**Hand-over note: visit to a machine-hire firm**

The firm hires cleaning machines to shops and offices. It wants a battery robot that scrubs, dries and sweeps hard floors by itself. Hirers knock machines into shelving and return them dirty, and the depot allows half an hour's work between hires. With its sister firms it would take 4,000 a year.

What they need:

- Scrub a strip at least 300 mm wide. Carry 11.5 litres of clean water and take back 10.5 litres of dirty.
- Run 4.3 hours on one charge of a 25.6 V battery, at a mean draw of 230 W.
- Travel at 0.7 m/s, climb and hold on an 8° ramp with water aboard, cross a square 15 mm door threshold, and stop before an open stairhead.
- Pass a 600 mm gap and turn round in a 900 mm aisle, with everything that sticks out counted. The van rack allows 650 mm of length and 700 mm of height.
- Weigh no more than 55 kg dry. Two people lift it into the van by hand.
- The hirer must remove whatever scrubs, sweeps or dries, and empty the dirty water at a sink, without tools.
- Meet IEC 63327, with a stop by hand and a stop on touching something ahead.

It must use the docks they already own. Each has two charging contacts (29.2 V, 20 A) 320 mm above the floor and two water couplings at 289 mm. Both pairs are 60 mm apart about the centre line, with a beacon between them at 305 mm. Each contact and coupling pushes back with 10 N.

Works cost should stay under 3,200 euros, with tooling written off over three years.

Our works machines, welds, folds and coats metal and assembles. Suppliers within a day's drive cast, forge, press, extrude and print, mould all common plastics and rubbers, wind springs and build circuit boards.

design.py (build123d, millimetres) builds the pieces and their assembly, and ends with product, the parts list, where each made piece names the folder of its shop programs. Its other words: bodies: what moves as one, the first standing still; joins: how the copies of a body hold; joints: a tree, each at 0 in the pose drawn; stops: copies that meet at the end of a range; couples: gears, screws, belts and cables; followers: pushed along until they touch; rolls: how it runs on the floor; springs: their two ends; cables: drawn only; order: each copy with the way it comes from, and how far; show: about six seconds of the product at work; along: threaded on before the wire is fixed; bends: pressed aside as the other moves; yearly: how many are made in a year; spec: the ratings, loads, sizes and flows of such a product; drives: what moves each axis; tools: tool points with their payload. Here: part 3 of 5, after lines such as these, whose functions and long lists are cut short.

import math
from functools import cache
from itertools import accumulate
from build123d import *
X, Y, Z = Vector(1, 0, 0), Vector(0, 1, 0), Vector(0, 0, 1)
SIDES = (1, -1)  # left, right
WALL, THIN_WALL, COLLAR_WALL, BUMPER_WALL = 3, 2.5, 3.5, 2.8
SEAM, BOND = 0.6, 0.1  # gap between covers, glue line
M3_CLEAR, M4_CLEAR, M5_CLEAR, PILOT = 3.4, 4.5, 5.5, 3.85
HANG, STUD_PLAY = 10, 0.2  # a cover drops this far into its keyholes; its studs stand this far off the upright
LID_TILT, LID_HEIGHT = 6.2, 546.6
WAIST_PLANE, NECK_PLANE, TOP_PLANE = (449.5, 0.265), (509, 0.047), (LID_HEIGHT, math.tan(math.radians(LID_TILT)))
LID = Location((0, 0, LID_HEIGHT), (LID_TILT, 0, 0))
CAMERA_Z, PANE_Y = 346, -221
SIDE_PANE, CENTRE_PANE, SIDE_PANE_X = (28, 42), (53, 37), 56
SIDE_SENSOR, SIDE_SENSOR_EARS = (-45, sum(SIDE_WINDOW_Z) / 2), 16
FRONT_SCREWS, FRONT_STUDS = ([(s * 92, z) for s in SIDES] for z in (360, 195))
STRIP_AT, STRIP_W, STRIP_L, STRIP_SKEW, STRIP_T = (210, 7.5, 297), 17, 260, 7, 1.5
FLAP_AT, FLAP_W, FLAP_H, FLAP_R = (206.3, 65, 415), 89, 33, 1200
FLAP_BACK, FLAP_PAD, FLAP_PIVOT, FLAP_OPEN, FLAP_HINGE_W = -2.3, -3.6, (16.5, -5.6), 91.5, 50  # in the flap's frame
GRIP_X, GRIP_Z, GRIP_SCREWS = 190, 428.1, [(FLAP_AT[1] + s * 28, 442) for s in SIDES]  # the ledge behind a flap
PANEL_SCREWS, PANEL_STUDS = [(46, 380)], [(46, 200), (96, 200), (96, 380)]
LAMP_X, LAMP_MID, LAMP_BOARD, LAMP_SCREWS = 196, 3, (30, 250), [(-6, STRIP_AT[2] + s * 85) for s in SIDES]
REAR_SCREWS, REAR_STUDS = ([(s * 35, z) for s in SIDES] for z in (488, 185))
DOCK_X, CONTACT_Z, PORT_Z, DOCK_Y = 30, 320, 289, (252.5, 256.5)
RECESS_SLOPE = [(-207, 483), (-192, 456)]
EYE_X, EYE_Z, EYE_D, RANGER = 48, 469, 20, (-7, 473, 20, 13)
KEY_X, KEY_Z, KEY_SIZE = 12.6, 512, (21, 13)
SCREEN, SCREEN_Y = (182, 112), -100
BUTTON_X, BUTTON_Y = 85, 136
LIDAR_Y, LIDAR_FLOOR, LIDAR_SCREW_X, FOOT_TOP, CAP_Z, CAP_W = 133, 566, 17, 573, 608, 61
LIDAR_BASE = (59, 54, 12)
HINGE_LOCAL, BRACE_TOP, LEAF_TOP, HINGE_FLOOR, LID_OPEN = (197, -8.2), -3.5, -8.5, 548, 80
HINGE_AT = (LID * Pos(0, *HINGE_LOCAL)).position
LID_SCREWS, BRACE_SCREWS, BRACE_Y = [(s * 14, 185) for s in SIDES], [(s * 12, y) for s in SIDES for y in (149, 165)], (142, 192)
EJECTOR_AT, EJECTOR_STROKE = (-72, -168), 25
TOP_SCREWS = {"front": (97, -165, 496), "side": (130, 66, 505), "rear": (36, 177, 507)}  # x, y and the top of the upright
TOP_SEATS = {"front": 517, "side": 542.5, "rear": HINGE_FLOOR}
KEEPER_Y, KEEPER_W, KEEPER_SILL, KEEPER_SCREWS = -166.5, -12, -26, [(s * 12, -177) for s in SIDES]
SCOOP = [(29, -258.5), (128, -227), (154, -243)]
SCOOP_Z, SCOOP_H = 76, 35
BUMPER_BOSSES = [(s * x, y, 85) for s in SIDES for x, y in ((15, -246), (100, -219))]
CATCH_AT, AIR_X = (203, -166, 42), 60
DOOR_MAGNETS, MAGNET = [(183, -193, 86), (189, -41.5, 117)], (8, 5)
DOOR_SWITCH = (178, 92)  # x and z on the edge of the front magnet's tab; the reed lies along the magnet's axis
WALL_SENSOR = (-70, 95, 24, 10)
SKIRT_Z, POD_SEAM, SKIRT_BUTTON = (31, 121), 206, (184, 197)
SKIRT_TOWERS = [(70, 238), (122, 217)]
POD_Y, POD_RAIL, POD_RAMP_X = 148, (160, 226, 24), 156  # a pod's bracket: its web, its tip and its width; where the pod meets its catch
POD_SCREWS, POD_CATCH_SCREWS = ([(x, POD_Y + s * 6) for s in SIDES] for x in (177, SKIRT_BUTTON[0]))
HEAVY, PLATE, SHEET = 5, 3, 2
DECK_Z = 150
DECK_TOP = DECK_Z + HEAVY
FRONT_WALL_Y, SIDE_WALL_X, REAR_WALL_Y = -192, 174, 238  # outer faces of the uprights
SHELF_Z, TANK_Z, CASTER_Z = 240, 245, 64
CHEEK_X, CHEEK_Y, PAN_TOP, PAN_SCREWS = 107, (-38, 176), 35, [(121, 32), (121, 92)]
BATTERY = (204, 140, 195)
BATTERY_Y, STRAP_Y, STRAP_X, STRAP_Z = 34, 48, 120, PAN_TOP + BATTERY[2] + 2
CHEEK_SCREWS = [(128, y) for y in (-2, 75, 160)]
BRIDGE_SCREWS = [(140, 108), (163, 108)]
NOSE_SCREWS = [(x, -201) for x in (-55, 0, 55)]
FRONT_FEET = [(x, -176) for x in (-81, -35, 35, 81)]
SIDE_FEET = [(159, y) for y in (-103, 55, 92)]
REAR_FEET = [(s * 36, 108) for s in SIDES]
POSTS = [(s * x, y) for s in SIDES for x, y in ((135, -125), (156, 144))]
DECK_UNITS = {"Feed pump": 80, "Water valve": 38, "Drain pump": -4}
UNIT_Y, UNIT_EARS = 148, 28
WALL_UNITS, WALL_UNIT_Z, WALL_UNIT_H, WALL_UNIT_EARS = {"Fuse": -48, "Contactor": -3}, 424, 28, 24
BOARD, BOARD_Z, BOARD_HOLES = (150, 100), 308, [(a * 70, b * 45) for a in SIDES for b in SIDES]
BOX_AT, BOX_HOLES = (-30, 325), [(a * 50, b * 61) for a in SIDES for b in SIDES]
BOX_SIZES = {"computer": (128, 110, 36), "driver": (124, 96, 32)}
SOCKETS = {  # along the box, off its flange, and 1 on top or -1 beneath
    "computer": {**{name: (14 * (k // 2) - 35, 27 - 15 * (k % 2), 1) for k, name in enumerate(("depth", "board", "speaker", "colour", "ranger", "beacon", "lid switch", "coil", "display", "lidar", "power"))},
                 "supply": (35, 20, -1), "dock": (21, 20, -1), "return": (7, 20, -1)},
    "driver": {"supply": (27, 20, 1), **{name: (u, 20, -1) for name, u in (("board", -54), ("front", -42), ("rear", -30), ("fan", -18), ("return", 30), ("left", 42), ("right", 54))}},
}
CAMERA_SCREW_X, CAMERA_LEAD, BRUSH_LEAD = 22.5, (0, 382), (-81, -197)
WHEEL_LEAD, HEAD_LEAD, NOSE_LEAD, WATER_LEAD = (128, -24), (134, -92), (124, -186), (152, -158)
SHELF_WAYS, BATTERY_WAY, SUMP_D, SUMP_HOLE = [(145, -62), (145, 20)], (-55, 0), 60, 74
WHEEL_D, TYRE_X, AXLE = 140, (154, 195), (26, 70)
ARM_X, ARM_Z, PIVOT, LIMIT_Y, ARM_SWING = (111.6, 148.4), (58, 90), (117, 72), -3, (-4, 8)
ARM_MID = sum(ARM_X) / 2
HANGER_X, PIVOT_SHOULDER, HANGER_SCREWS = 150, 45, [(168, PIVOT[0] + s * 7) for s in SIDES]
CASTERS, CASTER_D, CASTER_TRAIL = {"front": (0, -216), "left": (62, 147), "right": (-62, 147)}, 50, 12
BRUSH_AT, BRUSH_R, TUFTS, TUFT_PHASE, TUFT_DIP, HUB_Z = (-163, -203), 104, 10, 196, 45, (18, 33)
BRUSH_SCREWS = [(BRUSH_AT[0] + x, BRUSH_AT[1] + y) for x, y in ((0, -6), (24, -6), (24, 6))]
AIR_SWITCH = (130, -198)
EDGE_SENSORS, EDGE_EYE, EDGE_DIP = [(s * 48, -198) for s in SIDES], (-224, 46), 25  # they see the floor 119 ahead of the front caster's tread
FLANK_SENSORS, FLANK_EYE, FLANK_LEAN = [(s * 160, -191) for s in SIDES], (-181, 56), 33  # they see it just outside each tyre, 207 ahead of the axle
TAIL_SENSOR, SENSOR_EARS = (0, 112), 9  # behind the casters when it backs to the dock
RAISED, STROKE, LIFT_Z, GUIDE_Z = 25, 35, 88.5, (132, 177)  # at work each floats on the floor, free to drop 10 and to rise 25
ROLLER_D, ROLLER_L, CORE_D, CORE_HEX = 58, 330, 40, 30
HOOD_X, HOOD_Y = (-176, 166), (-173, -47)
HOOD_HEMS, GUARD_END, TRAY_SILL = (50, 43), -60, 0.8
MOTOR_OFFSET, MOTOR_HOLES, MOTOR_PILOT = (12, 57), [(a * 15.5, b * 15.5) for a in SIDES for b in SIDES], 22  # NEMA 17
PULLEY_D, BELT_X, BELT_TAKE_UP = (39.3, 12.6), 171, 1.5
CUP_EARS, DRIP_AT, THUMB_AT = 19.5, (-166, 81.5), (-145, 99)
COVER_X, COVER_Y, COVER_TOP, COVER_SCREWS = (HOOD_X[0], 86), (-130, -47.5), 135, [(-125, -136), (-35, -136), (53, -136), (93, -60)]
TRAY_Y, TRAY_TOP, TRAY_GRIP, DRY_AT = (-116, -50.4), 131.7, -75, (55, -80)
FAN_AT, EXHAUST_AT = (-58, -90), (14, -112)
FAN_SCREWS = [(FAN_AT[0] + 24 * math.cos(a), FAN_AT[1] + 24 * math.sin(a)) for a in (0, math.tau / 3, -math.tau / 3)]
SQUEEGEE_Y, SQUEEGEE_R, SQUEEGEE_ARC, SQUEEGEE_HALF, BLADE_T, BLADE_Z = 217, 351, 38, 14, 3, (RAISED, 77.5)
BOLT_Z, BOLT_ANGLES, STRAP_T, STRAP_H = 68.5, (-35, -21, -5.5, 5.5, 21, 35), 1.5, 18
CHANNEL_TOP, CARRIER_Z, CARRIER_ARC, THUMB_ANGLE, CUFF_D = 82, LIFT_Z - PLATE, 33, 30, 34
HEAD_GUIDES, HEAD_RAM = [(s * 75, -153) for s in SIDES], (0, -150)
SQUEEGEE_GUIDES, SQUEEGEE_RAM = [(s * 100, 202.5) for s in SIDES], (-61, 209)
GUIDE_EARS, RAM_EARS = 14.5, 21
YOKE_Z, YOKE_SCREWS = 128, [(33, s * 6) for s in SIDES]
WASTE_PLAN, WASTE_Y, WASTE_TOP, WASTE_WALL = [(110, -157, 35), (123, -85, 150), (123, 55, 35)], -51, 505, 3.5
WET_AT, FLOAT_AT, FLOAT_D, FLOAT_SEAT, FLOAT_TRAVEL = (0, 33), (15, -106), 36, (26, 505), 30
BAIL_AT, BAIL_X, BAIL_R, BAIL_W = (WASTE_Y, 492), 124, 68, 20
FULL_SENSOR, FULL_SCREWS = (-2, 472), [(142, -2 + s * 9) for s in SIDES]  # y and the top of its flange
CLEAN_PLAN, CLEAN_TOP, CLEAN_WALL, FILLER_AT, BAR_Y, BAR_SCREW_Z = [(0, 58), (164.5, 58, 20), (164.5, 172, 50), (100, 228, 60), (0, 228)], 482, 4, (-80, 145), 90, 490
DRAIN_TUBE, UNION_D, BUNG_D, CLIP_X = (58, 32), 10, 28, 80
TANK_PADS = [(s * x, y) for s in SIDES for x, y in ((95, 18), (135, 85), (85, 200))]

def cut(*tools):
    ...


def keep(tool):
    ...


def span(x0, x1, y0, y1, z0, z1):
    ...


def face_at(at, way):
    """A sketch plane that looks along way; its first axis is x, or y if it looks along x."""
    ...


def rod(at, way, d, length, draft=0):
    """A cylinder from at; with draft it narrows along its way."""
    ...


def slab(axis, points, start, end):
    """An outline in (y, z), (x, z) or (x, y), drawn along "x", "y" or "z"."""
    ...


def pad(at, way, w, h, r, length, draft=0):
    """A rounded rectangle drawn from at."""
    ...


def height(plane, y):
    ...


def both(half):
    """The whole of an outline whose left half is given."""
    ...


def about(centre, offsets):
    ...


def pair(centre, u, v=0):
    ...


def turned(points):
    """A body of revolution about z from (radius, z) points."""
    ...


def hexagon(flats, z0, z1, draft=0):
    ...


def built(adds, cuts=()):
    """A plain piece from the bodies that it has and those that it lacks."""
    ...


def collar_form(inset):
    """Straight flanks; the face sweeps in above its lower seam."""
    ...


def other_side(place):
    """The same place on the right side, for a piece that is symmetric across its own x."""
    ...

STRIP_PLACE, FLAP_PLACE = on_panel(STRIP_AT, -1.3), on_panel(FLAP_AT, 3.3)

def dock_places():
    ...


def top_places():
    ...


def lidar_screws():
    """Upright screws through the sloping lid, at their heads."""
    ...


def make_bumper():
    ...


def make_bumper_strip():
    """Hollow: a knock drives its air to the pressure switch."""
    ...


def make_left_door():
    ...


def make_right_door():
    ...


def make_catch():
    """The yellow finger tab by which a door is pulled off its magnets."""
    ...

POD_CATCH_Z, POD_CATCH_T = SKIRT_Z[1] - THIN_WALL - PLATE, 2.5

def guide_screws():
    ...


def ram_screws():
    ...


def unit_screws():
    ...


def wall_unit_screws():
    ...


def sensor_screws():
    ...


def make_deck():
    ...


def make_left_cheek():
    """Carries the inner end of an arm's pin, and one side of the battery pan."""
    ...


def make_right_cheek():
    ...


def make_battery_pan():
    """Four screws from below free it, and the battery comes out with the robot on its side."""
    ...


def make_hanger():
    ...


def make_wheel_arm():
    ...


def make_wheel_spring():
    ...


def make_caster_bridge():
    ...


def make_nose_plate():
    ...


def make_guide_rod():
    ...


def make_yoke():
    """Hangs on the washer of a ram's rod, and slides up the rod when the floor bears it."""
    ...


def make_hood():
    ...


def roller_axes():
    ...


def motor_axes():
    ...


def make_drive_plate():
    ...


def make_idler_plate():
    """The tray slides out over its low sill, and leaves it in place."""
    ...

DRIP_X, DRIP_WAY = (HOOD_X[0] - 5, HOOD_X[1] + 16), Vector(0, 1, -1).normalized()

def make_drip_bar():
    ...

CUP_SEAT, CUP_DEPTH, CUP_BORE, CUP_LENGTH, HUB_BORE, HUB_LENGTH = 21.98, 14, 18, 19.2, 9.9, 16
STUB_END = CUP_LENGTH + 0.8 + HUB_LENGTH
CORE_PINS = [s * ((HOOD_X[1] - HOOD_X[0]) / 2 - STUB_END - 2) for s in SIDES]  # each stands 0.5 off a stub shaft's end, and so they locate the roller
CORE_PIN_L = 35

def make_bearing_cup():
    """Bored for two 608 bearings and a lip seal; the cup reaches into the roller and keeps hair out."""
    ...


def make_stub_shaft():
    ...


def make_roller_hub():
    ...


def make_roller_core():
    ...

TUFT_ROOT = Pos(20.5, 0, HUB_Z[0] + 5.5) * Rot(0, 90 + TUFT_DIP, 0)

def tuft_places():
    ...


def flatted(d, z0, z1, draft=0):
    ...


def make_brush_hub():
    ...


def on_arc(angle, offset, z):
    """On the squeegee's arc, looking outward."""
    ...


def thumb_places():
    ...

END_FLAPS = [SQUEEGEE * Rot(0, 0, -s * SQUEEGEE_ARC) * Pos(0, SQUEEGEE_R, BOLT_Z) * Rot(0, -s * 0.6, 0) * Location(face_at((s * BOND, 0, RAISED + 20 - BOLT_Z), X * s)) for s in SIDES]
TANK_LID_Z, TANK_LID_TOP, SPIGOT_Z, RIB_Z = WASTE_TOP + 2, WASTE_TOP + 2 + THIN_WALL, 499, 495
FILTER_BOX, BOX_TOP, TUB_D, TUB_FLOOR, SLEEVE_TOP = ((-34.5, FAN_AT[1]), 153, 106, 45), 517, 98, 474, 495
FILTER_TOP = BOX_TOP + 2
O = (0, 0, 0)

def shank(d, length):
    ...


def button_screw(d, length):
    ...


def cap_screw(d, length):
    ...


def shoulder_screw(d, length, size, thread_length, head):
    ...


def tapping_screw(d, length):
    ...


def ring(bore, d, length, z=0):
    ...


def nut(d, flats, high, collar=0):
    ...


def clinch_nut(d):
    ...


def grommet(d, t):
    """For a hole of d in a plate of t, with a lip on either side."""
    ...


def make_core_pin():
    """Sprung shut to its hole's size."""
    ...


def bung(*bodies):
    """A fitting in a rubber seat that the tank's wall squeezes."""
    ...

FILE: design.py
def make_refill_valve():
    """Its float, in the open sleeve, shuts the dock's water off at a full tank."""
    return built(bung(rod(O, Z, 6, 12), rod(O, -Z, 26, 55)), [rod((0, 0, 12), -Z, 4, 30), rod((0, 0, -16), -Z, 23, 40), span(-14, 14, -2, 2, -24, -17)])


def make_level_sender():
    """Reed floats for full and for empty."""
    return built(bung(rod(O, Z, 12, 8), rod(O, -Z, 8, 228), *[rod((0, 0, z), -Z, 24, 16) for z in (-16, -208)]))


def make_hose_union():
    """A barb to either side, in a rubber seat that the hole squeezes."""
    r = UNION_D / 2
    return built([turned([(2, 12), (3, 12), (3, 1.5), (r + 2, 1.5), (r + 2, 0), (r + 0.4, 0), (r + 0.4, -4), (r + 0.8, -4), (r - 0.5, -6), (3, -6), (3, -12), (2, -12)])])


def make_port_elbow():
    return built([rod(O, Z, 13, 11.5), rod((0, 0, 8.2), X, 6, 14)], [rod(O, Z, 8, 7), rod(O, Z, 4, 10), rod((0, 0, 8.2), X, 4, 14)])


def make_ring_lug():
    return built([ring(8.4, 14, 0.8), span(5, 12, -3, 3, 0, 0.8), rod((11, 0, 2.8), X, 5.6, 8)], [rod((11, 0, 2.8), X, 4, 8)])


def make_plug():
    return built([rod(O, Z, 7.5, 1), rod(O, -Z, 6.3, 5)])


def make_tube_elbow():
    return built([rod((0, 0, -5), Z, 11, 13), rod((0, 0, 4), Y, 6, 10)], [rod(O, -Z, 7.7, 5), rod(O, Z, 5, 6), rod((0, 0, 4), Y, 4, 10)])


def make_bush():
    return built([ring(10.04, 12, 3, -3), ring(10.04, 18, 1)])


def make_buffer():
    """Centres an end of a wheel spring."""
    return built([rod(O, Z, 23.5, 12, 3), rod(O, -Z, 5.3, 6)])


def make_post():
    high = SHELF_Z - DECK_TOP
    return built([hexagon(10, 0, high), rod(O, -Z, 5, 6)], [rod((0, 0, high), -Z, 5, 12)])


def make_hub_stator():
    """Along z from the shoulder of its axle, which has two flats."""
    axle = rod(O, -Z, 12, 18) & span(-7, 7, -5, 5, -18, 0)
    return built([axle, rod(O, Z, 20, 12), rod((0, 0, 12), Z, 96, 28)])


def make_hub_wheel():
    inner, outer = (x - ARM_X[1] for x in TYRE_X)
    r = WHEEL_D / 2
    side = [(10.05, inner), (r, inner, 6), (r, outer, 6), (57, outer), (56, outer - 1.5), (50, outer - 1.5), (49, outer), (0, outer), (0, 41), (49, 41), (49, 11.9), (10.05, 11.9)]
    grooves = [Rot(0, 0, 12 * k + 6 * row) * span(r - 3, r + 1, -2, 2, z, z + 17) for k in range(30) for row, z in enumerate((inner - 1, outer - 16))]
    return built([turned(side)], grooves)


def make_caster_stem():
    return built([rod(O, Z, 10, 20), rod(O, -Z, 30, 4), rod(O, -Z, 12, 10)])


def make_caster_fork():
    axle = CASTER_D / 2 - CASTER_Z
    cheek = [(14, -10), (-20, -10), (-CASTER_TRAIL - 7, axle - 7, 6), (-CASTER_TRAIL + 7, axle - 7, 6)]
    parts = [rod((0, 0, -4.05), -Z, 34, 4), span(-15, 15, -20, 14, -10.5, -8), rod((-19, -CASTER_TRAIL, axle), X, 6, 38)] + [slab("x", cheek, s * 13, s * 15) for s in SIDES]
    return built(parts + [rod((s * 15, -CASTER_TRAIL, axle), X * s, 9, 3) for s in SIDES], [rod(O, -Z, 12.1, 11)])


def make_caster_wheel():
    return built([turned([(3.03, -12.8), (8, -12.8), (8, -12), (CASTER_D / 2, -12, 4), (CASTER_D / 2, 12, 4), (8, 12), (8, 12.8), (3.03, 12.8)])])


def make_brush_gearmotor():
    holes = [rod((x - BRUSH_AT[0], y - BRUSH_AT[1], CASTER_Z), -Z, 3, 6) for x, y in BRUSH_SCREWS]
    parts = [pad((7, 0, CASTER_Z), -Z, 46, 30, 12, 30), rod((26, 0, CASTER_Z - 15), X, 29, 48)]
    return built(parts, holes + [rod((0, 0, 30), Z, 8.05, 20)])


def make_brush_spindle():
    return built([flatted(8, HUB_Z[0] + 5.5, 34), rod((0, 0, 34), Z, 8, 16)])


def make_tuft():
    """Its filaments are drawn as seven strands that bend onto the floor and fan out."""
    strands = []
    for row, side, fan in ((0, 0, 0), (0, -1, -4.8), (0, 1, 4.8), (1, -0.5, -2.4), (1, 0.5, 2.4), (-1, -0.5, -3.4), (-1, 0.5, 3.4)):
        path = [(29, 15, 0.1), (39, 5.2, 0.2), (50, 1.8, 0.35), (BRUSH_R - 4 * abs(row), 1.5, 1)]
        planes = [Plane((-1.1 * row, 1.15 * side, 1))] + [Plane(TUFT_ROOT.inverse() * Location((r, 1.15 * side + fan * share, z + 0.95 * row), (0, 90, 0))) for r, z, share in path]
        strands.append(Solid.make_loft([Wire.make_rect(0.8, 0.95, plane) for plane in planes], True))
    return built([rod((0, 0, -3.5), Z, 3.9, 5.5), *strands])


def make_brush_sleeve():
    rows = [Rot(0, 0, 20 * k) * span(21, ROLLER_D / 2, -0.75, 0.75, -ROLLER_L / 2, ROLLER_L / 2) for k in range(18)]
    with BuildPart() as sleeve:
        add([ring(CORE_D + 0.1, 43, ROLLER_L, -ROLLER_L / 2), *rows])
        keep(rod((0, 0, -ROLLER_L), Z, ROLLER_D, 2 * ROLLER_L))
    return sleeve.part


def make_roller_motor():
    return built([pad(O, -Z, 42, 42, 5, 62), rod(O, Z, MOTOR_PILOT, 2)], [rod((0, 0, 2), -Z, 5.05, 42)] + [rod((u, v, 0), -Z, 3, 6) for u, v in MOTOR_HOLES])


def make_roller_rotor():
    return built([rod((0, 0, -40), Z, 5, 56)])


def pulley(d, bore, hub, hub_end, nose):
    """From the plate's inner face outward: teeth drawn as their tip circle, between flanges."""
    z = BELT_X - HOOD_X[1]
    side = [(bore / 2, nose), (5.5, nose), (5.5, z - 1), (d / 2 + 2, z - 1), (d / 2 + 2, z - 0.2), (d / 2, z - 0.2), (d / 2, z + 6.2), (d / 2 + 2, z + 6.2), (d / 2 + 2, z + 7), (hub / 2, z + 7), (hub / 2, hub_end), (bore / 2, hub_end)]
    return built([turned(side)], [rod((0, 0, 14.5), Y, 3, 12)])


def make_roller_pulley():
    return pulley(PULLEY_D[0], 8.02, 16, 18, 0)


def make_motor_pulley():
    return pulley(PULLEY_D[1], 5.02, 13, 16.8, 3.2)


def make_shaft_collar():
    return built([turned([(4.01, 0), (6, 0), (6, 4), (8, 4), (8, 18), (4.01, 18)])], [rod((0, 0, 14.5), Y, 3, 12)])


def make_belt():
    def loop(grow):
        big, small, far = PULLEY_D[0] / 2 + grow, PULLEY_D[1] / 2 + grow, Vector(MOTOR_OFFSET)
        turn = math.degrees(math.acos((big - small) / far.length))
        ways = [far.normalized().rotate(Axis.Z, s * turn) for s in SIDES]
        corners = [ways[0] * big, far + ways[0] * small, far + ways[1] * small, ways[1] * big]
        return built([rod(O, Z, 2 * big, 6), rod(far, Z, 2 * small, 6), slab("z", [(p.X, p.Y) for p in corners], 0, 6)])

    return built([loop(1.3)], [loop(0)])


def thumb_screw(d, length):
    return built([turned([(0, 6.5), (6.5, 6.5), (7, 6), (7, 3), (d, 3), (d, 0), *shank(d, length)])])


def make_tuft_guard():
    """Clips on the hood's front hem and reaches the floor, so that the side brush's tufts stay out of the roller."""
    y, z = HOOD_Y[0], HOOD_HEMS[0]
    side = [(y - 1.2, z + 7), (y - 1.2, z - 3), (y + 6.5, RAISED), (y + 8.5, RAISED), (y + 3, z - 2), (y + 3, z + 7), (y + 1.9, z + 7), (y + 1.9, z), (y + 0.1, z), (y + 0.1, z + 7)]
    return built([slab("x", side, HOOD_X[0] + 0.5, GUARD_END)])


def make_hood_lip():
    """Shuts the gap behind the rollers, and gives at a sill."""
    y, z = HOOD_Y[1], HOOD_HEMS[1]
    side = [(y + 1.2, z + 6), (y + 1.2, z - 2), (y, RAISED + 3), (y - 1.5, RAISED + 3), (y - 3, z - 2), (y - 3, z + 6), (y - 1.9, z + 6), (y - 1.9, z), (y - 0.1, z), (y - 0.1, z + 6)]
    return built([slab("x", side, HOOD_X[0] + 0.5, HOOD_X[1] - 0.5)])


def make_guide_bush():
    low, top = GUIDE_Z
    body = [rod((0, 0, low), Z, 19, top - low), rod((0, 0, DECK_TOP), Z, 40, 6) & span(-21, 21, -12.5, 12.5, 0, 200)]
    return built(body, [rod((0, 0, low), Z, 10, top - low)] + [rod((x, y, 150), Z, M4_CLEAR, 20) for x, y in pair(O, GUIDE_EARS)])


def make_ram_case():
    body = [rod((0, 0, DECK_TOP), Z, 32, 77), pad((0, 0, DECK_TOP), Z, 52, 16, 6, 3), rod((0, 0, 134), Z, 20, 22)]
    return built(body, [rod((0, 0, YOKE_Z), Z, 10.05, 90)] + [rod((x, y, 150), Z, M4_CLEAR, 9) for x, y in pair(O, RAM_EARS)])


def make_ram_rod():
    return built([rod((0, 0, YOKE_Z), Z, 10, 90)], [rod((0, 0, YOKE_Z), Z, 5, 12)])


def make_battery():
    with BuildPart() as battery:
        add(pad((0, 0, PAN_TOP), Z, BATTERY[0], BATTERY[1], 5, BATTERY[2]))
        chamfer(battery.faces().sort_by(Axis.Z)[-1].edges(), 2)
        cut(span(-105, -20, -52, -16, 212, 235))  # bay for its plug, reached through the shelf
    return battery.part


def make_fan():
    """A bypass fan: the tank's air passes the impeller only, and leaves by the spout."""
    holes = [rod((x - FAN_AT[0], y - FAN_AT[1], DECK_TOP), Z, 4, 8) for x, y in FAN_SCREWS]
    spout = Vector(EXHAUST_AT) - Vector(FAN_AT)
    way = spout.normalized()
    body = turned([(0, DECK_TOP), (33, DECK_TOP), (33, 199), (47, 199), (47, 232), (24, 234), (19, 234), (19, 204), (0, 204)])
    return built([body, rod(way * 30 + Z * 215, way, 28, spout.length - 30), rod(spout + Z * 199, Z, 33, 32), rod(spout + Z * 199, -Z, 29, 10.5)],
                 [*holes, rod(Z * 215, way, 21, spout.length), rod(spout + Z * 228, -Z, 25, 45)])


def make_muffler():
    return built([turned([(14.2, 44), (21, 44), (21, 0), (18.2, 0), (18.2, -7), (13, -7), (13, 33.5), (14.2, 33.5)])])


def deck_unit(*bodies, ears=UNIT_EARS):
    """A unit on a foot with two ears."""
    foot = pad(O, Z, 16, 2 * ears + 12, 5, 3)
    return built([foot, *bodies], [rod((x, y, -1), Z, M4_CLEAR, 5) for x, y in pair(O, 0, ears)])


def make_pump():
    return deck_unit(pad((0, 0, 2), Z, 36, 40, 4, 26), rod((0, 0, 27), Z, 28, 42), *[rod((s * 9, s * 15, 14), Y * s, 6, 12) for s in SIDES])


def make_valve():
    return deck_unit(pad((0, 0, 2), Z, 24, 36, 4, 18), pad((0, 0, 19), Z, 26, 26, 3, 28), *[rod((s * 7, s * 15, 14), Y * s, 6, 10) for s in SIDES])


def socket(at, way):
    """A keyed socket: its shroud, and the room for the plug."""
    place = Location(face_at(at, way))
    return place * pad(O, Z, 10.5, 13, 1, 6), place * pad((0, 0, 1), Z, 8, 10.5, 0.5, 6).cut(span(-1, 1, 4, 6, 0, 8))


def with_sockets(body, places):
    shrouds, rooms = zip(*[socket(*place) for place in places])
    return built([body, *shrouds], rooms)


def make_contactor():
    return with_sockets(deck_unit(pad((0, 0, 2), Z, 36, WALL_UNIT_H, 4, 40), ears=WALL_UNIT_EARS), [((s * 9, t * WALL_UNIT_H / 2, 30), Y * t) for s in SIDES for t in SIDES])


def make_fuse():
    """Its lid and the isolator's knob are reached when the waste tank is out."""
    box = deck_unit(pad((0, 0, 2), Z, 44, WALL_UNIT_H, 3, 36), rod((0, 0, 38), Z, 22, 2), pad((0, 0, 40), Z, 4, 22, 1, 5), ears=WALL_UNIT_EARS)
    return with_sockets(box, [((u, side * WALL_UNIT_H / 2, 28), Y * side) for u, side in ((-13, -1), (0, -1), (13, -1), (13, 1))])


def finned_box(name, up):
    """Lies on its mounting flange; ribbed for cooling."""
    w, h, t = BOX_SIZES[name]
    grooves = [span(x - 2, x + 2, -h, h, t - 2.5, t + 1) for x in range(-48, 49, 8)]
    box = built([pad(O, Z, w, h, 4, t), pad(O, Z, w, 134, 4, 3)], grooves + [rod((u, v, 0), Z, M4_CLEAR, 3) for u, v in BOX_HOLES])
    return with_sockets(box, [((u, up * side * h / 2, off), Y * up * side) for u, off, side in SOCKETS[name].values()])


def make_computer():
    return finned_box("computer", -1)


def make_wheel_driver():
    return finned_box("driver", 1)


def make_depth_camera():
    lenses = [rod((s * 16, 6, 24), Z, 15, 3.5) for s in SIDES] + [rod((s * SIDE_PANE_X, 0, 22), Z, 12, 3.5) for s in SIDES]
    return built([pad(O, Z, 130, 30, 8, 24.5), *lenses], [rod((x, y, 0), Z, 3, 6) for x, y in pair(O, CAMERA_SCREW_X)])


def behind_slope(depth):
    """All that lies deeper than depth behind the sloping roof of the recess."""
    (y0, z0), (y1, z1) = RECESS_SLOPE
    return slab("x", [(y0 + depth - 15, z0 + 27), (y1 + depth + 15, z1 - 27), (-150, z1 - 27), (-150, z0 + 27)], -100, 100)


def make_colour_camera():
    barrel = rod((EYE_X, -215, EYE_Z), Y, EYE_D, 30) & behind_slope(-1)
    return built([barrel], [rod((EYE_X, -215, EYE_Z), Y, 14, 30).cut(rod((EYE_X, -215, EYE_Z), Y, 8, 30), behind_slope(1.5))])


def make_beacon_receiver():
    return built([rod((-EYE_X, -215, EYE_Z), Y, EYE_D, 28) & behind_slope(-0.6)])


def make_ranger():
    x, z, w, h = RANGER
    return built([pad((x, -215, z), Y, w, h, 2, 27) & behind_slope(-0.8)])


def make_speaker():
    return built([rod((144, -123, 462), X, 42, 40) & collar_form(COLLAR_WALL + BOND)], [rod((149, -123, 462), X, 34, 40)])


def make_key():
    return built([pad(O, Z, *KEY_SIZE, 2.5, 5)])


def make_wall_sensor():
    return built([pad(O, Z, *WALL_SENSOR[2:], 2, 9)])


def make_scoop_sensor():
    return built([pad(O, Z, 18, 20, 2, 2)], [rod((0, 0, 1.5), Z, 8, 1)])


def eared(*bodies, t=3, ears=SENSOR_EARS):
    """A sensor on a strip for two M3 screws."""
    return built([pad(O, Z, 2 * ears + 7, 10, 3, t), *bodies], [rod((x, y, -1), Z, M3_CLEAR, t + 2) for x, y in pair(O, ears)])


def make_edge_sensor():
    """Hangs under the nose plate, and looks ahead under the bumper."""
    eye, dip = Vector(EDGE_SENSORS[0][1] - EDGE_EYE[0], CASTER_Z - EDGE_EYE[1]), math.radians(EDGE_DIP)
    window = [eye + Vector(-math.sin(dip), math.cos(dip)) * (s * 6) for s in SIDES]
    return eared(slab("x", [(-7, 0), (-7, 12), *[(p.X, p.Y) for p in window], (7, 0)], -5.5, 5.5))


def make_flank_sensor():
    """Hooks over the nose plate's rear edge; a window to either side lets it serve on the left and the right."""
    y, z = FLANK_EYE[0] - FLANK_SENSORS[0][1], FLANK_EYE[1] - CASTER_Z - HEAVY
    rise = 4 * math.tan(math.radians(FLANK_LEAN))
    return eared(span(-5, 5, 0, y, 0, 6), slab("y", both([(0, z - rise), (8, z + rise), (8, 6)]), y - 4, y + 4))


def make_tail_sensor():
    return eared(pad(O, Z, 11, 14, 2, 12), t=2)


def make_side_sensor():
    return eared(pad(O, Z, 24, 20, 2, 8), t=2, ears=SIDE_SENSOR_EARS)


def make_full_sensor():
    """Feels the water through the waste tank's wall."""
    return eared(span(-12, 12, 4.5, FULL_SCREWS[0][0] - BAIL_X, 0, 18))


def make_reed_switch():
    return built([pad(O, -Z, 23, 6, 1, 5)])


def make_air_switch():
    return built([pad(O, Z, 36, 10, 4, 3), rod(O, Z, 21, 14), rod((0, 0, 13), Z, 4, 7)], [rod((x, y, -1), Z, M3_CLEAR, 5) for x, y in pair(O, 14)])


def make_display():
    return built([pad(O, -Z, *SCREEN, 3, 1.3), pad((0, 0, -1), -Z, SCREEN[0] - 16, SCREEN[1] - 14, 2, 8)], [pad((0, 1, -0.15), Z, 154, 86, 0.5, 1)])


def make_stop_button():
    return built([turned([(0, 8.5), (14.8, 8, 3), (15, 3), (11, 2), (11, 1), (16, 0.5), (16, -1.1), (11, -1.1), (11, -14), (10, -14), (10, -38), (0, -38)])])


def make_power_button():
    return built([turned([(0, 0.4), (7.5, 0.4), (7.5, 0), (8.5, 0), (8.5, 1), (10, 1), (11, 0), (9.5, 0), (9.5, -12), (8.5, -12), (8.5, -28), (0, -28)])])


def make_lidar():
    head = turned([(0, 7), (24, 7), (24, 25), (21.5, 26), (21.5, 38), (19.5, 40.5), (0, 40.5)])
    return built([pad(O, Z, *LIDAR_BASE, 8), head], [rod((x, y, 0), Z, 3, 10) for x, y in pair(O, LIDAR_SCREW_X)])


def make_hinge_base():
    _, y, z = HINGE_AT
    knuckles = [piece for s in SIDES for piece in (rod((s * 23, y, z), X * s, 8, 23), span(s * 23, s * 46, y - 3.5, y + 3.5, HINGE_FLOOR + 1, z))]
    holes = [rod((x, v, 540), Z, M4_CLEAR, 20) for x, v, _, name in top_places() if name == "rear"]
    return built([pad((0, 188, HINGE_FLOOR), Z, 96, 34, 4, 3), rod((-24, y, z), X, 5, 48), *knuckles], holes)


def make_hinge_leaf():
    """In the lid's frame. Its tail meets the base when the lid is fully open."""
    y, z = HINGE_LOCAL
    reach = 9.8
    tip = math.radians(LID_OPEN - LID_TILT) - math.asin((HINGE_AT.Z - HINGE_FLOOR - 3) / reach)
    tail = [(y, z + 3.5), (y + reach * math.cos(tip), z + reach * math.sin(tip)), (y + 2.5, z - 2.5)]
    parts = [rod((-22.5, y, z), X, 8, 45), span(-22.5, 22.5, 178, y, LEAF_TOP - 4, LEAF_TOP), slab("x", tail, -10, 10)]
    return built(parts, [rod((-30, y, z), X, 5.04, 60)] + [rod((u, v, LEAF_TOP - 5), Z, 4, 10) for u, v in LID_SCREWS])


EJECTOR_Z = TOP_SCREWS["front"][2]


def make_ejector_case():
    return built([rod((0, 0, -34), Z, 10, 52), hexagon(13, 0, 2)], [rod((0, 0, -30), Z, 8.05, EJECTOR_STROKE + 5), rod((0, 0, -30), Z, 6.05, 50)])


def make_ejector_pin():
    """Lifts the unlatched lid's nose out of the rim, so that fingers get under it."""
    tip = height(TOP_PLANE, EJECTOR_AT[1]) - (WALL + 3) / math.cos(math.radians(LID_TILT)) - EJECTOR_Z
    return built([turned([(0, -29), (4, -29), (4, -25), (3, -25), (3, tip), (0, tip)]), Pos(0, 0, tip) * Solid.make_sphere(3)])


def flap_knuckle(x0, x1, leaf):
    y, z = FLAP_PIVOT
    return [rod((x0, y, z), X, 3.8, x1 - x0), slab("x", [(y, z), (y, z + 1.8), leaf, (leaf[0], leaf[1] - 1.2)], x0, x1)]


def make_flap_hinge():
    (y, z), half, face = FLAP_PIVOT, FLAP_HINGE_W / 2, FLAP_PAD - BOND
    knuckles = [part for x in (-half, 12) for part in flap_knuckle(x, x + half - 12, (y + 3, face))]
    return built([span(-half, half, y + 2.4, y + 7.5, face - 1.2, face), rod((-13, y, z), X, 2, 26), *knuckles])


def make_flap_leaf():
    (y, z), half, face = FLAP_PIVOT, FLAP_HINGE_W / 2, FLAP_BACK - BOND
    return built([span(-half, half, y - 7, y - 2.2, face - 1.2, face), *flap_knuckle(-11.8, 11.8, (y - 3, face))], [rod((-13, y, z), X, 2.04, 26)])


def make_dock_seal():
    return built([turned([(15.4, 5), (23, 5), (23, 2), (19, 2), (19, 0), (19.8, 0), (19.5, -3), (19.5, -12), (14.6, -12), (14.6, 2)])])


FLOAT_Z = FLOAT_SEAT[1] - math.sqrt(FLOAT_D ** 2 - FLOAT_SEAT[0] ** 2) / 2 - FLOAT_TRAVEL


def make_float_cage():
    """Hangs from the tank's lid; rising water lifts the ball against the seat in its roof."""
    (bore, seat), floor, r = FLOAT_SEAT, FLOAT_Z - FLOAT_D / 2, FLOAT_D / 2 + 0.3
    side = [(bore / 2, seat), (bore / 2, TANK_LID_TOP + 1), (15.8, TANK_LID_TOP + 1), (16.7, TANK_LID_TOP), (16.2, TANK_LID_TOP), (16.2, TANK_LID_Z), (21, TANK_LID_Z), (21, floor - 2), (0, floor - 2), (0, floor), (r, floor), (r, seat)]
    return built([turned(side)], [Rot(0, 0, 45 * k) * span(-25, 25, -4.5, 4.5, floor + 1, seat - 3) for k in range(4)])


def make_float_ball():
    return built([Solid.make_sphere(FLOAT_D / 2)])


def make_filter():
    return built([ring(56, 84, FILTER_TOP - TUB_FLOOR), ring(44, 84, 3)])


def make_elbow():
    """Plugs into the tank's lid; its tail throws the water down, away from the float."""
    def run(d):
        return [rod(O, Z, d, 17), Pos(0, 0, 17) * Solid.make_sphere(d / 2 + 0.01), rod((0, 0, 17), Y, d, 26)]

    return built([*run(31), rod(O, -Z, 29.6, 4), rod(O, -Z, 26.2, 16)], [*run(24.5), rod(O, -Z, 22, 16)])


def make_dry_cap():
    return built([rod((0, 0, -8), Z, 30, 11)], [rod((0, 0, -8), Z, 25.6, 8)])


def make_filler_cap():
    return built([rod((0, 0, -9), Z, 52, 12)], [rod((0, 0, -9), Z, 46, 9)])


# ---------------------------------------------------------------- where the copies lie

HERE, OVER = Location(), Rot(180, 0, 0)


def facing(at, way):
    return Location(face_at(at, way))


def level(points, z, way=Z):
    return [facing((x, y, z), way) for x, y in points]


def across(points, y, way):
    return [facing((x, y, z), way) for x, z in points]


def sideways(points, x, way=1):
    """At (y, z) on the left and on the right, looking outward, or inward if way is -1."""
    return [facing((s * x, y, z), X * s * way) for s in SIDES for y, z in points]


def within(places, *inner):
    return [place * step for place in places for step in inner]


WHEELS = sideways([AXLE], ARM_X[1])
FORKS = [Pos(*at, CASTER_Z) * Rot(0, 0, 0 if name == "front" else 180) for name, at in CASTERS.items()]
CASTER_AXLES = within(FORKS, facing((0, -CASTER_TRAIL, CASTER_D / 2 - CASTER_Z), X))
DRIVE_ENDS = [facing((HOOD_X[1], *axis), X) for axis in roller_axes()]
IDLER_ENDS = [facing((HOOD_X[0], *axis), -X) for axis in roller_axes()]
ROLLERS = [facing((sum(HOOD_X) / 2, *axis), X) for axis in roller_axes()]
MOTORS = [facing((HOOD_X[1], *axis), X) for axis in motor_axes()]
BEARINGS = within(DRIVE_ENDS + IDLER_ENDS, Pos(0, 0, -14), Pos(0, 0, -7))
GUIDES, RAMS, ROD_TOP = HEAD_GUIDES + SQUEEGEE_GUIDES, [HEAD_RAM, SQUEEGEE_RAM], GUIDE_Z[1] + STROKE
BOARD_Y, BOARD_T, WASHER_T = FRONT_WALL_Y + 8, 1.6, 1.2
SCOOP_LOOK = Z.cross(Vector(SCOOP[1]) - Vector(SCOOP[2])).normalized()
SCOOP_PLACE = facing(Vector(SCOOP[1]) + (Vector(SCOOP[2]) - Vector(SCOOP[1])) * 0.42 + Z * SCOOP_Z + SCOOP_LOOK * BOND, SCOOP_LOOK)
SPRING_SEATS = both([(ARM_MID, AXLE[0])])
DOCK = dock_places()
FLAPS = [FLAP_PLACE, other_side(FLAP_PLACE)]
BAIL_STUD_X, BAIL_NUT_X = BAIL_X + PLATE + 0.4, WASTE_PLAN[-1][0] - WASTE_WALL - 0.17

AT = {
    "Cheek screw": level(both(CHEEK_SCREWS), DECK_Z - PLATE, -Z),
    "Pan nut": level(both(PAN_SCREWS), PAN_TOP + PLATE), "Pan screw": level(both(PAN_SCREWS), PAN_TOP - PLATE, -Z),
    "Hanger": [Pos(0, PIVOT[0]) * Rot(0, 0, turn) for turn in (0, 180)],
    "Hanger screw": level(both(HANGER_SCREWS), DECK_Z - PLATE, -Z),
    "Bridge screw": sideways(BRIDGE_SCREWS, CHEEK_X + PLATE),
    "Caster stem": FORKS, "Caster fork": FORKS, "Caster wheel": CASTER_AXLES,
    "Caster nut": level(CASTERS.values(), CASTER_Z + HEAVY),
    "Wheel arm": [Pos(s * ARM_MID, 0) for s in SIDES],
    "Bush": sideways([PIVOT], ARM_X[1]) + sideways([PIVOT], ARM_X[0], -1),
    "Pivot pin": sideways([PIVOT], CHEEK_X + PLATE + PIVOT_SHOULDER),
    "Pivot nut": sideways([PIVOT], CHEEK_X, -1),
    "Limit pin": sideways([(LIMIT_Y, PIVOT[1])], ARM_X[0], -1), "Limit nut": sideways([(LIMIT_Y, PIVOT[1])], ARM_X[0] + PLATE),
    "Hub stator": WHEELS, "Hub wheel": WHEELS,
    "Axle nut": sideways([AXLE], ARM_X[1] - PLATE, -1),
    "Wheel spring": level(SPRING_SEATS, ARM_Z[1]),
    "Buffer": level(SPRING_SEATS, ARM_Z[1]) + level(SPRING_SEATS, DECK_Z - PLATE, -Z),
    "Small grommet": level(both([NOSE_LEAD]) + [WATER_LEAD], DECK_TOP), "Wheel grommet": level(both([WHEEL_LEAD]), DECK_TOP),
    "Deck grommet": level(both([HEAD_LEAD]), DECK_TOP),
    "Shelf grommet": level(both(SHELF_WAYS), SHELF_Z + SHEET),
    "Nose screw": level(NOSE_SCREWS, DECK_TOP),
    "Gearmotor screw": level(BRUSH_SCREWS, CASTER_Z + HEAVY),
    "Tuft": within([Pos(*BRUSH_AT)], *tuft_places()),
    "Edge sensor": level(EDGE_SENSORS, CASTER_Z, -Z), "Flank sensor": level(FLANK_SENSORS, CASTER_Z + HEAVY),
    "Drop sensor screw": level(sensor_screws()[:4], CASTER_Z - 3, -Z) + level(sensor_screws()[4:], CASTER_Z + HEAVY + 3),
    "Door switch": across(both([DOOR_SWITCH]), DOOR_MAGNETS[0][1] + 7 + BOND, -Y),
    "Tail sensor screw": across(pair(TAIL_SENSOR, 0, SENSOR_EARS), REAR_WALL_Y + 2, Y), "Tail sensor nut": across(pair(TAIL_SENSOR, 0, SENSOR_EARS), REAR_WALL_Y - SHEET, -Y),
    "Full sensor screw": level(FULL_SCREWS, FULL_SENSOR[1] + 3), "Full sensor nut": level(FULL_SCREWS, FULL_SENSOR[1] - SHEET, -Z),
    "Side standoff": sideways(pair(SIDE_SENSOR, SIDE_SENSOR_EARS), SIDE_WALL_X - SHEET)[2:], "Side sensor screw": sideways(pair(SIDE_SENSOR, SIDE_SENSOR_EARS), SIDE_WALL_X + 6)[2:],
    "Air switch screw": level(pair(AIR_SWITCH, 14), CASTER_Z + HEAVY + 3),
    "Bumper screw": [facing((x, y + HEAVY, z), Y) for x, y, z in BUMPER_BOSSES],
    "Scoop sensor": [SCOOP_PLACE, other_side(SCOOP_PLACE)],
    "Catch": sideways([CATCH_AT[1:]], CATCH_AT[0] + BOND),
    "Door magnet": [facing((s * x, y, z), X * s) for s in SIDES for x, y, z in DOOR_MAGNETS],

    "Fan screw": level(FAN_SCREWS, DECK_Z, -Z),
    "Guide bush": [Pos(*at) for at in HEAD_GUIDES] + [Pos(*at) * Rot(0, 0, 90) for at in SQUEEGEE_GUIDES],
    "Guide bush screw": level(guide_screws(), DECK_TOP + 6),
    "Ram case": level(RAMS, 0), "Ram rod": level(RAMS, 0),
    "Ram screw": level(ram_screws(), DECK_TOP + 3),
    "Guide rod": level(GUIDES, LIFT_Z),
    "Stop washer": level(GUIDES, ROD_TOP),
    "Stop screw": level(GUIDES, ROD_TOP + WASHER_T),
    "Rod screw": level(HEAD_GUIDES, LIFT_Z - SHEET, -Z) + level(SQUEEGEE_GUIDES, CARRIER_Z, -Z),
    "Yoke": level(RAMS, 0), "Lift washer": level(RAMS, YOKE_Z, -Z), "Lift screw": level(RAMS, YOKE_Z - WASHER_T, -Z),
    "Head yoke screw": level(about(HEAD_RAM, YOKE_SCREWS), LIFT_Z - SHEET, -Z), "Carrier screw": level(about(SQUEEGEE_RAM, YOKE_SCREWS), CARRIER_Z, -Z),
    "Squeegee spring": level(SQUEEGEE_GUIDES, LIFT_Z),
    "Squeegee insert": level(thumb_places(), CARRIER_Z), "Squeegee screw": level(thumb_places(), LIFT_Z),
    "Bearing cup": DRIVE_ENDS + IDLER_ENDS, "Stub shaft": DRIVE_ENDS + IDLER_ENDS,
    "Cup screw": within(DRIVE_ENDS + IDLER_ENDS, *level(pair(O, CUP_EARS), -3, -Z)),
    "Bearing inner": BEARINGS, "Bearing outer": BEARINGS,
    "Lip seal": within(DRIVE_ENDS + IDLER_ENDS, Pos(0, 0, -CUP_LENGTH)),
    "Roller hub": within(DRIVE_ENDS + IDLER_ENDS, Pos(0, 0, -STUB_END)),
    "Core pin": within(ROLLERS, *[facing((0, -CORE_PIN_L / 2, z), Y) for z in CORE_PINS]),
    "Roller core": ROLLERS,
    "Roller pulley": DRIVE_ENDS, "Shaft collar": IDLER_ENDS,
    "Roller motor": MOTORS, "Roller rotor": MOTORS, "Motor pulley": MOTORS,
    "Motor screw": within(MOTORS, *level(MOTOR_HOLES, PLATE)),
    "Set screw": within(DRIVE_ENDS + IDLER_ENDS, facing((0, 8, 14.5), Y)) + within(MOTORS, facing((0, 6.5, 14.5), Y)),
    "Belt": [facing((BELT_X, *axis), X) for axis in roller_axes()],
    "Cover screw": level(COVER_SCREWS, LIFT_Z + 2.5), "Cover nut": level(COVER_SCREWS, LIFT_Z - SHEET, -Z),
    "End flap": END_FLAPS,
    "Blade bolt": [on_arc(angle, SQUEEGEE_HALF + BLADE_T + STRAP_T, BOLT_Z) for angle in BOLT_ANGLES],
    "Blade nut": [on_arc(angle, -SQUEEGEE_HALF - BLADE_T - STRAP_T, BOLT_Z) * OVER for angle in BOLT_ANGLES],
    "Front shell screw": across(FRONT_SCREWS, FRONT_WALL_Y + SHEET, Y), "Front stud": across(FRONT_STUDS, FRONT_WALL_Y + SHEET + STUD_PLAY, Y),
    "Front foot screw": level(FRONT_FEET, DECK_TOP + SHEET),
    "Side pane": across([(s * SIDE_PANE_X, CAMERA_Z) for s in SIDES], PANE_Y - BOND, -Y),
    "Camera screw": across(pair((0, CAMERA_Z), CAMERA_SCREW_X), FRONT_WALL_Y + SHEET, Y),
    "Standoff": across(about((0, BOARD_Z), BOARD_HOLES), FRONT_WALL_Y, Y),
    "Board screw": across(about((0, BOARD_Z), BOARD_HOLES), BOARD_Y + BOARD_T, Y),
    "Panel screw": sideways(PANEL_SCREWS, SIDE_WALL_X - SHEET, -1), "Panel stud": sideways(PANEL_STUDS, SIDE_WALL_X - SHEET - STUD_PLAY, -1),
    "Side foot screw": level(both(SIDE_FEET), DECK_TOP + SHEET),
    "Light strip": [STRIP_PLACE * Pos(0, 0, BOND - STRIP_T), other_side(STRIP_PLACE) * Pos(0, 0, BOND) * Rot(0, 180, 0)],
    "Flap": FLAPS, "Flap hinge": FLAPS, "Flap leaf": FLAPS,
    "Grip": [Pos(0, FLAP_AT[1]) * Rot(0, 0, turn) for turn in (0, 180)], "Grip screw": sideways(GRIP_SCREWS, SIDE_WALL_X - SHEET, -1),
    "Lamp board": sideways([(LAMP_MID, STRIP_AT[2])], LAMP_X - BOARD_T),
    "Lamp screw": sideways(LAMP_SCREWS, LAMP_X - BOARD_T, -1),
    "Box screw": sideways(about(BOX_AT, BOX_HOLES), SIDE_WALL_X - SHEET - 3, -1), "Box nut": sideways(about(BOX_AT, BOX_HOLES), SIDE_WALL_X),
    "Strap screw": level(both([(STRAP_X, STRAP_Y)]), DECK_TOP + SHEET),
    "Unit screw": level(unit_screws(), DECK_TOP + 3),
    "Wall unit screw": sideways(wall_unit_screws(), SIDE_WALL_X - SHEET - 3, -1)[4:], "Wall unit nut": sideways(wall_unit_screws(), SIDE_WALL_X)[4:],
    "Post": level(POSTS, DECK_TOP), "Shelf screw": level(POSTS, SHELF_Z + SHEET),
    "Dock seal": level([FAN_AT, DRY_AT], SHELF_Z),
    "Tank pad": level(TANK_PADS, SHELF_Z + SHEET, -Z),
    "Bar screw": sideways([(BAR_Y, BAR_SCREW_Z)], SIDE_WALL_X - 2 * SHEET, -1),
    "Bar nut": sideways([(BAR_Y, BAR_SCREW_Z)], SIDE_WALL_X),
    "Cable clip": level(both([(CLIP_X, BAR_Y)]), CLEAN_TOP - 5 + SHEET + BOND),
    "Bail stud": sideways([BAIL_AT], BAIL_STUD_X), "Bail nut": sideways([BAIL_AT], BAIL_NUT_X, -1),
    "Top nut": [facing((x, y, z - SHEET), -Z) for x, y, z, _ in top_places()],
    "Rear shell screw": across(REAR_SCREWS, REAR_WALL_Y - SHEET, -Y), "Rear stud": across(REAR_STUDS, REAR_WALL_Y - SHEET - STUD_PLAY, -Y),
    "Rear foot screw": across(REAR_FEET, REAR_WALL_Y, Y),
    "Charge contact": across(DOCK[:2], DOCK_Y[1], Y), "Water port": across(DOCK[2:], DOCK_Y[1], Y),
    "Dock washer": across(DOCK, DOCK_Y[0], -Y), "Dock nut": across(DOCK[:2], DOCK_Y[0] - 1.6, -Y) + across(DOCK[:2], DOCK_Y[0] - 6.9, -Y), "Lug washer": across(DOCK[:2], DOCK_Y[0] - 6.4, -Y),
    **{name: [place * Rot(0, 0, turn) for place, turn in zip(across(places, DOCK_Y[0] - depth, -Y), (0, 180))] for name, places, depth in (("Ring lug", DOCK[:2], 5.6), ("Port elbow", DOCK[2:], 1.6))},
    "Skirt screw": level(both(SKIRT_TOWERS), DECK_Z - THIN_WALL, -Z),
    "Pod bracket": [Pos(0, POD_Y) * Rot(0, 0, turn) for turn in (0, 180)], "Pod screw": level(both(POD_SCREWS), DECK_TOP),
    "Skirt button": level(both([(SKIRT_BUTTON[0], POD_Y)]), POD_CATCH_Z), "Button screw": level(both(POD_CATCH_SCREWS), POD_CATCH_Z - POD_CATCH_T, -Z),
    "Key": across([(s * KEY_X, KEY_Z) for s in SIDES], -217, -Y),
    **{f"{name.title()} top screw": level(both([(x, y)]), TOP_SEATS[name] + 3 * (name == "rear")) for name, (x, y, _) in TOP_SCREWS.items()},
    "Lid screw": within([LID], *level(LID_SCREWS, BRACE_TOP)), "Brace screw": within([LID], *level(BRACE_SCREWS, 0)),
    "Lidar screw": lidar_screws(),
    "Keeper screw": within([LID], *level(KEEPER_SCREWS, KEEPER_W - 1.5, -Z)),
}
STOP_PLACE, POWER_PLACE = (LID * Pos(s * BUTTON_X, BUTTON_Y) for s in (-1, 1))
UNIT_AT = {name: Pos(x, UNIT_Y, DECK_TOP) for name, x in DECK_UNITS.items()} | {name: facing((SHEET - SIDE_WALL_X, y, WALL_UNIT_Z), X) for name, y in WALL_UNITS.items()}
BOXES = sideways([BOX_AT], SIDE_WALL_X - SHEET, -1)

if __name__ == "__main__":
    assembly = Compound(children=[
        HERE * make_deck(),  # Deck-1
        HERE * make_left_cheek(),  # Left cheek-1
        HERE * make_right_cheek(),  # Right cheek-1
        HERE * make_battery_pan(),  # Battery pan-1
        *[place * clinch_nut(5) for place in AT["Pan nut"]],  # Pan nut
        *[place * button_screw(5, 8) for place in AT["Pan screw"]],  # Pan screw
        *[place * button_screw(5, 8) for place in AT["Cheek screw"]],  # Cheek screw
        *[place * make_hanger() for place in AT["Hanger"]],  # Hanger
        *[place * button_screw(5, 8) for place in AT["Hanger screw"]],  # Hanger screw
        HERE * make_caster_bridge(),  # Caster bridge-1
        *[place * button_screw(5, 8) for place in AT["Bridge screw"]],  # Bridge screw
        *[place * make_caster_stem() for place in AT["Caster stem"]],  # Caster stem
        *[place * make_caster_fork() for place in AT["Caster fork"]],  # Caster fork
        *[place * make_caster_wheel() for place in AT["Caster wheel"]],  # Caster wheel
        *[place * nut(10, 16, 8.4, 3) for place in AT["Caster nut"]],  # Caster nut
        *[place * make_wheel_arm() for place in AT["Wheel arm"]],  # Wheel arm
        *[place * make_bush() for place in AT["Bush"]],  # Bush
        *[place * shoulder_screw(10, PIVOT_SHOULDER, 8, 13, 7) for place in AT["Pivot pin"]],  # Pivot pin
        *[place * nut(8, 13, 6.8, 2.4) for place in AT["Pivot nut"]],  # Pivot nut
        *[place * cap_screw(6, 12) for place in AT["Limit pin"]],  # Limit pin
        *[place * nut(6, 10, 5.2, 1.8) for place in AT["Limit nut"]],  # Limit nut
        *[place * make_hub_stator() for place in AT["Hub stator"]],  # Hub stator
        *[place * make_hub_wheel() for place in AT["Hub wheel"]],  # Hub wheel
        *[place * nut(12, 18, 10.8, 3.6) for place in AT["Axle nut"]],  # Axle nut
        *[place * make_wheel_spring() for place in AT["Wheel spring"]],  # Wheel spring
        *[place * make_buffer() for place in AT["Buffer"]],  # Buffer
        *[place * grommet(16, HEAVY) for place in AT["Small grommet"]],  # Small grommet
        *[place * grommet(16, HEAVY + PLATE) for place in AT["Wheel grommet"]],  # Wheel grommet
        *[place * grommet(22, HEAVY) for place in AT["Deck grommet"]],  # Deck grommet
        *[place * grommet(30, SHEET) for place in AT["Shelf grommet"]],  # Shelf grommet
        Pos(*BRUSH_LEAD, CASTER_Z + HEAVY) * grommet(10, HEAVY),  # Nose grommet-1
        across([CAMERA_LEAD], FRONT_WALL_Y + SHEET, Y)[0] * grommet(16, SHEET),  # Camera grommet-1
        HERE * make_nose_plate(),  # Nose plate-1
        *[place * button_screw(5, 10) for place in AT["Nose screw"]],  # Nose screw
        Pos(*BRUSH_AT) * make_brush_gearmotor(),  # Brush gearmotor-1
        Pos(*BRUSH_AT) * make_brush_spindle(),  # Brush spindle-1
        *[place * button_screw(3, 10) for place in AT["Gearmotor screw"]],  # Gearmotor screw
        Pos(*BRUSH_AT) * make_brush_hub(),  # Brush hub-1
        Pos(*BRUSH_AT, HUB_Z[0] + 2.5) * built([rod(O, Z, 6, 3)]),  # Brush magnet-1
        *[place * make_tuft() for place in AT["Tuft"]],  # Tuft
        *[place * make_edge_sensor() for place in AT["Edge sensor"]],  # Edge sensor
        *[place * make_flank_sensor() for place in AT["Flank sensor"]],  # Flank sensor
        *[place * button_screw(3, 6) for place in AT["Drop sensor screw"]],  # Drop sensor screw
        *[place * make_reed_switch() for place in AT["Door switch"]],  # Door switch
        Pos(*AIR_SWITCH, CASTER_Z + HEAVY) * make_air_switch(),  # Air switch-1
        *[place * button_screw(3, 8) for place in AT["Air switch screw"]],  # Air switch screw
        HERE * make_bumper(),  # Bumper-1
        HERE * make_bumper_strip(),  # Bumper strip-1
        *[place * tapping_screw(4.8, 16) for place in AT["Bumper screw"]],  # Bumper screw
        *[place * make_scoop_sensor() for place in AT["Scoop sensor"]],  # Scoop sensor
        HERE * make_left_door(),  # Left door-1
        HERE * make_right_door(),  # Right door-1
        *[place * make_catch() for place in AT["Catch"]],  # Catch
        *[place * built([rod(O, Z, *MAGNET)]) for place in AT["Door magnet"]],  # Door magnet
        facing((-202.5, *WALL_SENSOR[:2]), -X) * make_wall_sensor(),  # Wall sensor-1
        Pos(*FAN_AT) * make_fan(),  # Fan-1
        Pos(*EXHAUST_AT, DECK_TOP) * make_muffler(),  # Muffler-1
        *[place * button_screw(4, 12) for place in AT["Fan screw"]],  # Fan screw
        *[place * make_guide_bush() for place in AT["Guide bush"]],  # Guide bush
        *[place * cap_screw(4, 12) for place in AT["Guide bush screw"]],  # Guide bush screw
        *[place * make_ram_case() for place in AT["Ram case"]],  # Ram case
        *[place * make_ram_rod() for place in AT["Ram rod"]],  # Ram rod
        *[place * cap_screw(4, 8) for place in AT["Ram screw"]],  # Ram screw
        *[place * make_guide_rod() for place in AT["Guide rod"]],  # Guide rod
        *[place * ring(5.3, 15, WASHER_T) for place in AT["Stop washer"]],  # Stop washer
        *[place * button_screw(5, 10) for place in AT["Stop screw"]],  # Stop screw
        *[place * button_screw(5, 10) for place in AT["Rod screw"]],  # Rod screw
        *[place * make_yoke() for place in AT["Yoke"]],  # Yoke
        *[place * ring(5.3, 15, WASHER_T) for place in AT["Lift washer"]],  # Lift washer
        *[place * button_screw(5, 10) for place in AT["Lift screw"]],  # Lift screw
        *[place * button_screw(4, 6) for place in AT["Head yoke screw"]],  # Head yoke screw
        HERE * make_hood(),  # Hood-1
        HERE * make_tuft_guard(),  # Tuft guard-1
        HERE * make_hood_lip(),  # Hood lip-1
        HERE * make_drive_plate(),  # Drive plate-1
        HERE * make_idler_plate(),  # Idler plate-1
        facing((HOOD_X[0] - PLATE, *THUMB_AT), -X) * thumb_screw(4, 8),  # Thumb screw-1
        Pos(0, *DRIP_AT) * make_drip_bar(),  # Drip bar-1
        facing((DRIP_X[0], *DRIP_AT), -X) * make_plug(),  # Drip plug-1
        facing((DRIP_X[1], *DRIP_AT), X) * make_tube_elbow(),  # Drip elbow-1
        *[place * make_bearing_cup() for place in AT["Bearing cup"]],  # Bearing cup
        *[place * button_screw(3, 6) for place in AT["Cup screw"]],  # Cup screw
        *[place * ring(8, 12.5, 7) for place in AT["Bearing inner"]],  # Bearing inner
        *[place * ring(12.5, 22, 7) for place in AT["Bearing outer"]],  # Bearing outer
        *[place * ring(9.8, CUP_BORE + 0.2, 4) for place in AT["Lip seal"]],  # Lip seal
        *[place * make_stub_shaft() for place in AT["Stub shaft"]],  # Stub shaft
        *[place * make_roller_hub() for place in AT["Roller hub"]],  # Roller hub
        *[place * make_roller_core() for place in AT["Roller core"]],  # Roller core
        *[place * make_core_pin() for place in AT["Core pin"]],  # Core pin
        ROLLERS[0] * ring(CORE_D + 0.1, ROLLER_D, ROLLER_L, -ROLLER_L / 2),  # Fibre sleeve-1
        ROLLERS[1] * make_brush_sleeve(),  # Brush sleeve-1
        *[place * make_roller_pulley() for place in AT["Roller pulley"]],  # Roller pulley
        *[place * make_shaft_collar() for place in AT["Shaft collar"]],  # Shaft collar
        *[place * make_roller_motor() for place in AT["Roller motor"]],  # Roller motor
        *[place * make_roller_rotor() for place in AT["Roller rotor"]],  # Roller rotor
        *[place * button_screw(3, 8) for place in AT["Motor screw"]],  # Motor screw
